Installers of fibre networks need an empty 2U high-density fibre panel for 19-inch racks. They buy it without cassettes, fill it as the network grows, and swap single cassettes from the front aisle without tools or disturbing the neighbours. Trunk cables arrive at the rear from the left or right and must be tied down, so that no pull reaches the connectors. The whole panel must draw out to the front once its rack screws are undone.

The cassettes exist already. Each has a face of 34.5 x 78 mm and a body 57.5 mm along the face's long side, reaching up to 110 mm behind the face. Two push pins in opposite corners, 69 mm apart along the face and 19 mm across it, have split grommets that enter 6.5 mm openings and spread to 8 mm behind them. Twelve filled cassettes weigh about 30 N.

The panel is a mid-priced product for dry indoor rooms. The maker is a sheet-metal shop with bending tools of one radius and a deburring drum that takes only short pieces.

| Target | Value |
|---|---|
| Yearly volume | 2,000 |
| Cassettes | 12, held by their own pins |
| Rack fit | EIA-310, 2U: 482.6 x 88.1 mm front; M6 fixings 465.1 mm apart across, 76.2 mm up; 450 mm between posts |
| Depth behind posts | 230 mm at most |
| Projection before posts | 25 mm at most |
| Mass, empty | 2.8 kg at most |
| Trunk load | 50 N in total, with no lasting bend and no contact with a 2U panel below |
| Free fibre length, cassette to first tie | 30 mm at least |
| Tying places | one per two cassettes, for straps up to 13 mm wide |
| Front corners | a fixing point each for an M3-mounted cord guide |
| Earthing | through the rack screws, no wire |

## Design

**What the cassettes and the rack leave free**

I measure y from the face of the rack posts, rearward negative, and heights from the panel's underside.

Laid flat, the cassettes go five across (5 x 78 = 390 mm) and two high, which makes ten. Upright, twelve at 35 mm pitch take 420 mm. Upright it is, with 0.5 mm between faces.

The body is 440 mm wide, 5 mm clear of each post. Two thicknesses of 2 mm sheet on each side leave 432 mm inside.

The depth behind the posts adds up as follows: 20 mm to the cassettes' stop face, 110 mm of cassette, 38 mm of free fibre, 29 mm of tie pattern and 8 mm to the rear edge. That is 205 mm.

**The load hangs far behind the posts**

The trunks pull down at y = -182.5, the cassettes at about -75, and the panel's own 24 N no further back than -90. The tipping moment is 50 x 0.1825 + 30 x 0.075 + 24 x 0.09 = 13.5 N·m. The upper edges of the ears bear on the posts, and the lower rack screws sit 82 mm below them, so each lower screw is pulled with 13,500 / 82 / 2 = 82 N. That is little for an M6. The hard part is getting the trunk load out of a wide, thin ledge and into the sides.

**Choosing the frame**

| Choice | Alternative | Why it loses |
|---|---|---|
| Two walls, a tray and a bridge, screwed together | Floor and walls bent from one blank | Saves four screws, but the walls stop 100 mm short of the ledge's edge. The blank loses two corners of about 88 x 100 mm, or 0.28 kg of scrap |
| Walls 105 mm deep | Walls as deep as the ledge | Adds 0.28 kg and braces the ledge, but shuts off trunks arriving from the sides |
| Ledge raised, lip turned down | Ledge level with the floor | A 9 mm lip turned down would leave the 2U space; turned up, it would stand across the cables |
| 2 mm tray | 1.5 mm tray | Where the floor bends as a plate, stress rises by up to (2/1.5)² = 1.8 times and sag by 2.4. Threads drop from four turns to three |

**Two rails that hold twelve cassettes**

The tray's front lip is the lower rail and the bridge's front flange the upper one. Both have their stop face at y = -20. The rails are 12.75 and 15.85 mm high, leaving a 58.5 mm window for the 57.5 mm bodies. Each rail stands one thickness, 2 mm, past its 6.5 mm openings.

The lower openings are set out 9.5 mm to one side of each bay's middle and the upper ones 9.5 mm to the other, which gives the 19 mm between pins. The lower pin's centre is 7.5 mm above the tray's underside, so a grommet spread to 8 mm clears the 2 mm floor by 1.5 mm. The lower openings are arches that run down through the bend, because a round hole that close to it would distort.

A cassette's weight acts behind its face, so its top presses back on the upper rail: 2.5 N x 55 / 69 = 2 N each.

The tray's side strips run forward to y = 18. Their inner edges are 210.5 mm from the middle, clear of the end faces, which reach out to 209.75 mm. The front end of each side flange has a 3.5 mm hole for the cord guide, where 216 - 209.75 = 6.25 mm is free for the screw's head. In a flat tab under the end face, a head more than 1 mm high would block the cassette.

**Carrying and tying the trunks**

The tray sits 1 mm above the walls' lower ends. Level with them it would have 0.8 mm to the next panel, and could sink 1.32 mm when loaded on one side and hanging low on its rack screws. The ledge's top is 11.5 mm up and its lip ends 2.5 mm above the panel's underside. A band sloping at 17° joins it to the floor; three slots of 122 x 16 mm lie in the band.

The tray's side flanges are 16 mm high and act as beams. Their screws lie at y = -32 and -82. About the rear pair the trunks turn with 50 x 100.5 = 5,025 N·mm. Each flange takes half of that. At the rear screw hole its section modulus is about 81 mm³, so the stress is about 31 MPa without counting the floor.

The peak lies where the ledge's load turns into the flanges. A round-ended relief 8 mm wide spreads it there. I estimate 120 MPa at its root when both sides share the load. All of it on one end pattern puts 93% on that side instead of half, or about 120 x 93 / 50 = 223 MPa. DC01 can yield at 140 MPa, so the tray is made of HC340LA, which yields at 340 MPa or more; this is still to be tested.

Each of the six tie patterns has four slots, 15 x 3.5 mm, in a diamond round a 5 mm hole. A strap goes down one slot and up the opposite one, so a trunk can lie diagonally from either side.

**Making four pieces with one bend radius**

| Piece | Material | Process | What it asks of the shape |
|---|---|---|---|
| Side bracket, 2 | DC01, 2 mm | Turret punch, countersink, one bend, tumble, black powder coat | Symmetric about mid-height, so one piece serves both sides |
| Bridge, 1 | DC01, 2 mm | Turret punch, tap, brush, four bends, powder coat | Corner reliefs; 0.5 mm gaps between flanges |
| Tray, 1 | HC340LA, 2 mm | Turret punch, tap, brush, six bends set for more springback than DC01's, powder coat | Reliefs where lip and flanges end; tie slots clear of the bends |
| Screw, 8 | Zinc-plated steel | Bought, ISO 10642 M3 x 6 | Countersunk seats in the walls |

All bends have a 1.5 mm inside radius. Progressive dies for blanks this large would not pay at 2,000 a year. Oxygen laser cutting would leave oxide on the edges under the powder. The two long pieces don't fit the drum, so they are brushed.

The M3 screws sit flush in the walls and engage four turns in the 2 mm flanges, so no nuts are needed. Their tips stand 2 mm inside the flanges and 4.2 mm clear of the end cassettes. Threads, countersinks and a 16 x 12 mm pad round each ear slot stay free of powder, so that the screws earth the frame.

**Closing the frame**

1. Put one bracket against the tray and start two screws.
2. Put the bridge against the same wall and start two more.
3. Close the second bracket on both pans and start its four screws.
4. Square the frame with the ears in one plane, then tighten all eight.

**Check against the brief**

| Target | Verdict |
|---|---|
| 2,000 a year | Met by the processes: no dedicated dies |
| 12 cassettes | Met: twelve bays at 35 mm pitch, each with a 6.5 mm opening in both rails and 0.5 mm above and below the body. Each pulls forwards without tools once its push pins are released, 0.5 mm from its neighbours. Slack for the fibre to follow a 110 mm cassette isn't shown; its length and place must be worked out |
| Rack fit | Met: 482.6 x 88.1 mm, fixings 465.1 and 76.2 mm apart, body 440 mm between posts 450 mm apart. Nothing behind the ears is wider, so the panel draws out to the front |
| Depth behind posts | Met: 205 mm |
| Projection | Met: 18 mm |
| Mass | Met: 2.4 kg |
| 50 N, no lasting bend | To be tested. All of it on one end pattern brings the relief to an estimated 223 MPa; HC340LA yields at 340 MPa or more, which is 340 / 223 = 1.5 times as much |
| 50 N, no contact below | Not met in the worst case. The floor's rear edge sinks an estimated 0.44 mm, and up to 0.44 x 93 / 50 = 0.82 mm at a side that bears 93%. The 7 mm ear slots let the panel hang 0.5 mm low on M6 screws. Together that is 0.82 + 0.5 = 1.32 mm, against 0.8 + 1 = 1.8 mm to a panel below that sits centred. One fixed 0.5 mm high leaves 1.3 mm and would be touched, so the tray must sit higher in the walls. The lip has 0.8 + 2.5 = 3.3 mm but sinks further than the floor; its sag has still to be calculated |
| Free fibre length | Met: 38 mm |
| Tying places | Met: six, with 15 mm slots |
| Cord guide points | Met: a 3.5 mm hole in each side flange's front end, with 6.25 mm free for the screw's head. The guide chosen must leave the lower rack screw within reach |
| Earthing | To be tested for resistance |
| Mid price | Not costed; the shop must price the panel before release |

Three weak spots stay open. A hand leaning on the unbraced ledge can bend it for good; I must ask the buyer whether it has to bear one, which would take braces to the walls. The tray's front ends are narrow and bend under a hard sideways knock, so they must become shorter or stiffer. Four turns of M3 thread need a controlled tightening torque, to be set by trials.

I won't release the panel until the tray sits higher and has passed its tests, and the other open points above are settled.

design.py (build123d, millimetres) builds the pieces and their assembly, and ends with product, the parts list, where each made piece names the folder of its shop programs. Its other words: order: each copy with the way it comes from, and how far; stands: false if it is held, hung or bolted down; mounted: what a wall, door or bench holds; carries: the load of its use; yearly: how many are made in a year; spec: the ratings, loads, sizes and flows of such a product; tools: tool points with their payload.

FILE: design.py
"""Unloaded 2U fibre panel for twelve upright cassettes: two side brackets, a bridge and a cable tray."""
from math import cos, radians, sin, tan

from build123d import *


# y = 0 is the face of the rack posts; the body lies behind it, toward -y.
PANEL_W, PANEL_H = 482.6, 88.1  # EIA-310, 19 inch, 2U
RACK_PITCH_X, RACK_PITCH_Z = 465.1, 76.2  # EIA-310 outer holes of two units
EAR_SLOT_L, EAR_SLOT_W = 11, 7  # for M6 rack screws
BOND_PAD_L, BOND_PAD_W = 16, 12  # earthing: bare steel round each slot on the ear's front, for the rack screw's toothed washer
BODY_W, WALL_DEPTH = 440, 105
SHEET_T = 2
BEND_R, CORNER_R = 1.5, 2
LIP_H = 9  # rear lips of tray and bridge
TRAY_Z = 1  # the tray's underside above the walls' lower ends, so that the loaded floor stays clear of a panel below

# Side flanges of tray and bridge, and their screws
FLANGE_H = 16
SCREW_Y, SCREW_PITCH, SCREW_Z = -57, 50, 10  # middle of the pair; distance from the walls' upper and lower ends
THREAD_D, SCREW_L = 3, 6  # ISO 10642 M3 x 6, four turns in the flange
HEAD_D, SOCKET_AF, SOCKET_DEPTH = 6.72, 2, 1.3
SINK_D, SINK_HOLE_D = 6.8, 4  # countersinks outside the walls

# Cassette rails, to the maker's own size. The cassettes are sold apart: a face of 34.5 x 78
# with a push pin in two opposite corners, on a body 57.5 high
RAIL_Y = -20  # the face that the cassettes stop against
BAYS, BAY_PITCH, PIN_OFFSET = 12, 35, 9.5  # the openings stand off the middle of their bays
PIN_D, LOWER_RAIL_W = 6.5, 417
FACE_H, PIN_PITCH_Z = 78, 69  # a cassette's face, and its pins about the face's middle
FACE_Z = SHEET_T + 1  # the face's lower edge above the tray's underside, so that the lower grommets clear the floor
LOWER_PIN_Z = FACE_Z + (FACE_H - PIN_PITCH_Z) / 2
UPPER_PIN_Z = PANEL_H - TRAY_Z - LOWER_PIN_Z - PIN_PITCH_Z  # below the bridge's top
RAIL_PAST_PIN = PIN_D / 2 + SHEET_T  # one thickness stands over each opening
LOWER_RAIL_H = LOWER_PIN_Z + RAIL_PAST_PIN
BRIDGE_H = UPPER_PIN_Z + RAIL_PAST_PIN  # its side flanges and its rail
SEAM = 0.5  # between the bridge's flanges

# Tray
FLANGE_L, FLANGE_SLOPE, FLANGE_R = 150, 4, 8
GUIDE_HOLE_D, GUIDE_HOLE_Y = 3.5, 8  # for the cord guides, level with the tapped holes
RAIL_RELIEF_W = SHEET_T  # one thickness wide
LEDGE_RELIEF_W = 8  # wider and round-ended, since the ledge's load passes into the side flanges here
BAND_Y, BAND_ANGLE = -135, 17
LEDGE_W, LEDGE_Z, REAR_Y = 433, 10.5, -205  # the lip ends above the underside, so that the loaded ledge stays in its own two units
LONG_SLOTS, LONG_SLOT_PITCH, LONG_SLOT_L, LONG_SLOT_W = 3, 131, 122, 16
LONG_SLOT_AT = 15  # up the band
TIES, TIE_PITCH, TIE_Y = 6, 75, -182.5  # two thicknesses clear of the rear bend
TIE_RADIUS, TIE_SLOT_L, TIE_SLOT_W, TIE_HOLE_D = 11.3, 15, 3.5, 5

PAN_W = BODY_W - 2 * SHEET_T
OUTER_R = BEND_R + SHEET_T
FLOOR_X = PAN_W / 2 - OUTER_R  # where the side bends begin
EAR_W = (PANEL_W - BODY_W) / 2
EAR_SLOT_X = (RACK_PITCH_X - BODY_W) / 2
SCREW_YS = (SCREW_Y - SCREW_PITCH / 2, SCREW_Y + SCREW_PITCH / 2)
SCREW_SPAN_Z = PANEL_H - 2 * SCREW_Z
PIN_XS = [PIN_OFFSET + (i - (BAYS - 1) / 2) * BAY_PITCH for i in range(BAYS)]
FLANGE_FRONT, FLANGE_REAR = SCREW_Y + FLANGE_L / 2, SCREW_Y - FLANGE_L / 2
FLANGE_END_H = FLANGE_H - (FLANGE_L - SCREW_PITCH) / 2 * tan(radians(FLANGE_SLOPE))
STRIP_X = LOWER_RAIL_W / 2 + RAIL_RELIEF_W  # inner edge of each side strip, clear of the end faces
BAND_L = (LEDGE_Z - SHEET_T) / sin(radians(BAND_ANGLE))
BAND_RUN = BAND_L * cos(radians(BAND_ANGLE))


def bent_strip(points):
    """Section of a sheet whose middle follows the points, with the bend radius at each corner."""
    with BuildSketch() as section:
        with BuildLine():
            FilletPolyline(points, radius=BEND_R + SHEET_T / 2)
        trace(line_width=SHEET_T)
    return section.sketch


def make_side_bracket():
    """Wall and rack ear. It is symmetric about its middle height, so one piece serves both sides."""
    with BuildPart() as bracket:
        with BuildSketch():
            add(bent_strip([(-SHEET_T / 2, -WALL_DEPTH), (-SHEET_T / 2, SHEET_T / 2), (EAR_W, SHEET_T / 2)]))
        extrude(amount=PANEL_H / 2, both=True)
        ear_corners = bracket.edges().filter_by(Axis.Y).group_by(Axis.X)[-1]
        wall_corners = bracket.edges().filter_by(Axis.X).group_by(Axis.Y)[0]
        fillet(ear_corners + wall_corners, CORNER_R)
        # Rack slots
        with BuildSketch(Plane.XZ):
            with Locations((EAR_SLOT_X, 0)), GridLocations(0, RACK_PITCH_Z, 1, 2):
                SlotOverall(EAR_SLOT_L, EAR_SLOT_W)
        extrude(amount=-SHEET_T, mode=Mode.SUBTRACT)
        # Screw seats; the upper pair, for the bridge
        with Locations(Plane.YZ), Locations((SCREW_Y, 0)), GridLocations(SCREW_PITCH, SCREW_SPAN_Z, 2, 2):
            CounterSinkHole(SINK_HOLE_D / 2, SINK_D / 2, SHEET_T, counter_sink_angle=90)
    return bracket.part


def make_bridge():
    """A pan with four flanges, drawn open side up. Its front flange is the upper cassette rail."""
    depth, middle = WALL_DEPTH + RAIL_Y, (RAIL_Y - WALL_DEPTH) / 2
    with BuildPart() as bridge:
        with BuildSketch(), Locations((0, middle)):
            Rectangle(PAN_W, depth)
        extrude(amount=BRIDGE_H)
        fillet(bridge.edges().group_by(Axis.Z)[0], OUTER_R)
        with BuildPart(mode=Mode.SUBTRACT) as hollow:
            with BuildSketch(Plane.XY.offset(SHEET_T)), Locations((0, middle)):
                Rectangle(PAN_W - 2 * SHEET_T, depth - 2 * SHEET_T)
            extrude(amount=BRIDGE_H)
            fillet(hollow.edges().group_by(Axis.Z)[0], BEND_R)
        # Corner reliefs, and the seams beside the side flanges
        with Locations((0, middle)), GridLocations(PAN_W, depth, 2, 2):
            Box(2 * OUTER_R, 2 * OUTER_R, 2 * OUTER_R, mode=Mode.SUBTRACT)
        with BuildSketch(), Locations((0, middle)), GridLocations(PAN_W - 2 * SHEET_T - SEAM, depth - SHEET_T, 2, 2):
            Rectangle(SEAM, SHEET_T)
        extrude(amount=BRIDGE_H, mode=Mode.SUBTRACT)
        # The rear lip is lower than the rail, and the side flanges fall to it
        with BuildSketch(Plane.XY.offset(LIP_H)), Locations((0, -WALL_DEPTH)):
            Rectangle(PAN_W - 2 * SHEET_T, 2 * SHEET_T)
        extrude(amount=BRIDGE_H, mode=Mode.SUBTRACT)
        with BuildSketch(Plane.YZ):
            Polygon((-WALL_DEPTH, LIP_H), (SCREW_YS[0], BRIDGE_H), (-WALL_DEPTH, BRIDGE_H), align=None)
        extrude(amount=PAN_W / 2, both=True, mode=Mode.SUBTRACT)
        # Push-pin holes; once the pan is turned over, each lies diagonally across its bay from the tray's opening
        with BuildSketch(Plane.XZ.offset(-RAIL_Y)), Locations([(x, UPPER_PIN_Z) for x in PIN_XS]):
            Circle(PIN_D / 2)
        extrude(amount=SHEET_T, mode=Mode.SUBTRACT)
        # Tapped holes in the side flanges
        with BuildSketch(Plane.YZ), Locations([(y, SCREW_Z) for y in SCREW_YS]):
            Circle(THREAD_D / 2)
        extrude(amount=PAN_W / 2, both=True, mode=Mode.SUBTRACT)
    return bridge.part


def make_tray():
    """Floor with side flanges, lower cassette rail, slotted band, tie ledge and rear lip."""
    mid = SHEET_T / 2
    side, rail_root = PAN_W / 2 - mid, RAIL_Y - OUTER_R
    band = Plane(Location((0, BAND_Y, mid), (-BAND_ANGLE, 0, 0)))
    with BuildPart() as tray:
        # Floor and side flanges
        with BuildSketch(Plane.XZ.offset(-FLANGE_FRONT)):
            add(bent_strip([(-side, FLANGE_H), (-side, mid), (side, mid), (side, FLANGE_H)]))
        extrude(amount=FLANGE_L)
        with BuildSketch(Plane.YZ) as flange:
            Polygon((FLANGE_REAR, 0), (FLANGE_FRONT, 0), (FLANGE_FRONT, FLANGE_END_H), (SCREW_YS[1], FLANGE_H),
                    (SCREW_YS[0], FLANGE_H), (FLANGE_REAR, FLANGE_END_H), align=None)
            fillet(flange.vertices().group_by(Axis.Y)[1], FLANGE_R)
        extrude(amount=PAN_W / 2, both=True, mode=Mode.INTERSECT)
        # Recess between the side strips, with the rail's reliefs; the strips' front corners are rounded
        with BuildSketch():
            with Locations((0, (rail_root + FLANGE_FRONT) / 2)):
                Rectangle(2 * STRIP_X, FLANGE_FRONT - rail_root)
            with Locations((0, rail_root)), GridLocations(LOWER_RAIL_W + RAIL_RELIEF_W, 0, 2, 1):
                Circle(RAIL_RELIEF_W / 2)
        extrude(amount=SHEET_T, mode=Mode.SUBTRACT)
        fillet(tray.edges().filter_by(Axis.Z).group_by(Axis.Y)[-1].group_by(Axis.Z)[0], CORNER_R)
        # Lower rail; its arched openings run through the bend
        with BuildSketch(Plane.YZ):
            add(bent_strip([(rail_root - SHEET_T, mid), (RAIL_Y - mid, mid), (RAIL_Y - mid, LOWER_RAIL_H)]))
        extrude(amount=LOWER_RAIL_W / 2, both=True)
        fillet(tray.edges().filter_by(Axis.Y).filter_by_position(Axis.Z, LOWER_RAIL_H - 0.01, LOWER_RAIL_H + 0.01), CORNER_R)
        with BuildSketch(Plane.XZ.offset(-RAIL_Y)), Locations([(x, 0) for x in PIN_XS]):
            SlotCenterToCenter(2 * LOWER_PIN_Z, PIN_D, rotation=90)
        extrude(amount=OUTER_R, mode=Mode.SUBTRACT)
        # Band, ledge and rear lip, with a relief behind each side flange
        with BuildSketch(Plane.YZ):
            add(bent_strip([(FLANGE_REAR, mid), (BAND_Y, mid), (BAND_Y - BAND_RUN, LEDGE_Z - mid),
                            (REAR_Y + mid, LEDGE_Z - mid), (REAR_Y + mid, LEDGE_Z - LIP_H)]))
        extrude(amount=LEDGE_W / 2, both=True)
        with BuildSketch(), Locations((0, FLANGE_REAR - LEDGE_RELIEF_W / 2)), GridLocations(PAN_W, 0, 2, 1):
            SlotCenterToCenter(2 * OUTER_R, LEDGE_RELIEF_W)
        extrude(amount=LEDGE_Z, mode=Mode.SUBTRACT)
        with BuildSketch(band), Locations((0, -LONG_SLOT_AT)), GridLocations(LONG_SLOT_PITCH, 0, LONG_SLOTS, 1):
            SlotOverall(LONG_SLOT_L, LONG_SLOT_W)
        extrude(amount=SHEET_T, both=True, mode=Mode.SUBTRACT)
        # Tie patterns: four swelled slots in a diamond round a hole
        with BuildSketch(Plane.XY.offset(LEDGE_Z)), Locations((0, TIE_Y)), GridLocations(TIE_PITCH, 0, TIES, 1):
            Circle(TIE_HOLE_D / 2)
            with PolarLocations(TIE_RADIUS, 4, start_angle=45):
                Rectangle(TIE_SLOT_W, TIE_SLOT_L)
                Circle(TIE_HOLE_D / 2)
        extrude(amount=-SHEET_T, mode=Mode.SUBTRACT)
        # Tapped holes and cord guide holes in the side flanges
        with BuildSketch(Plane.YZ):
            with Locations([(y, SCREW_Z - TRAY_Z) for y in SCREW_YS]):
                Circle(THREAD_D / 2)
            with Locations((GUIDE_HOLE_Y, SCREW_Z - TRAY_Z)):
                Circle(GUIDE_HOLE_D / 2)
        extrude(amount=PAN_W / 2, both=True, mode=Mode.SUBTRACT)
    return tray.part


def make_screw():
    """ISO 10642 countersunk socket screw, bought."""
    with BuildPart() as screw:
        with BuildSketch(Plane.XZ):
            Polygon((0, 0), (0, -SCREW_L), (THREAD_D / 2, -SCREW_L), (THREAD_D / 2, (THREAD_D - HEAD_D) / 2), (HEAD_D / 2, 0), align=None)
        revolve(axis=Axis.Z)
        with BuildSketch():
            RegularPolygon(SOCKET_AF / 2, 6, major_radius=False)
        extrude(amount=-SOCKET_DEPTH, mode=Mode.SUBTRACT)
    return screw.part


if __name__ == "__main__":
    bracket, screw = make_side_bracket(), make_screw()
    head_x = BODY_W / 2 - (SINK_D - HEAD_D) / 2
    seats = [Location((side * head_x, y, z), (0, side * 90, 0))
             for side in (-1, 1) for z in (SCREW_Z, PANEL_H - SCREW_Z) for y in SCREW_YS]
    assembly = Compound(children=[
        Location((0, 0, TRAY_Z)) * make_tray(),  # Tray-1
        Location((-BODY_W / 2, 0, PANEL_H / 2), (0, 180, 0)) * bracket,  # Side bracket-1
        Location((BODY_W / 2, 0, PANEL_H / 2)) * bracket,  # Side bracket-2
        Location((0, 0, PANEL_H), (0, 180, 0)) * make_bridge(),  # Bridge-1
        *[seat * screw for seat in seats],  # Screw
    ])

STEEL = {"material": "steel DC01", "finish": "#25282c paint"}
product = {
    "name": "2U high-density fibre panel, 12 bays, unloaded",
    "yearly": 2000,
    "pieces": {
        "Tray": {"folder": "tray", **STEEL, "material": "steel HC340LA"},
        "Side bracket": {"folder": "side_bracket", **STEEL},
        "Bridge": {"folder": "bridge", **STEEL},
        "Screw": {"bought": f"ISO10642 M{THREAD_D}x{SCREW_L}", "finish": "zinc steel"},
    },
    "order": [  # both pans go on one wall, and the other wall closes on them
        {"put": ["Tray-1"]},
        {"put": ["Side bracket-1"], "from": [-1, 0, 0], "travel": 30},
        {"put": ["Screw-1", "Screw-2"], "from": [-1, 0, 0], "travel": 15},
        {"put": ["Bridge-1"], "from": [1, 0, 0], "travel": 30},
        {"put": ["Screw-3", "Screw-4"], "from": [-1, 0, 0], "travel": 15},
        {"put": ["Side bracket-2"], "from": [1, 0, 0], "travel": 30},
        {"put": ["Screw-5", "Screw-6", "Screw-7", "Screw-8"], "from": [1, 0, 0], "travel": 15},
    ],
    "stands": False,
    "mounted": ["Side bracket-1", "Side bracket-2"],
    "carries": [{"on": ["Tray-1"], "newtons": 50},  # trunk cables
                {"on": ["Tray-1", "Bridge-1"], "newtons": 30}],  # twelve cassettes on the two rails
    "spec": {
        "size": [PANEL_W, FLANGE_FRONT - REAR_Y, PANEL_H],
        "grams": 2400,
        "mates": [["Side bracket-1", "rack 19 2U"]],
        "swap": {"pull": [0, 1, 0], "grip": "Side bracket-1", "tools": True},  # after the installer's four rack screws
        "loads": [{"on": "Tray-1", "newtons": 50, "way": [0, 0, -1], "at": [0, TIE_Y, TRAY_Z + LEDGE_Z]}],  # trunk cables on the ledge
    },
}
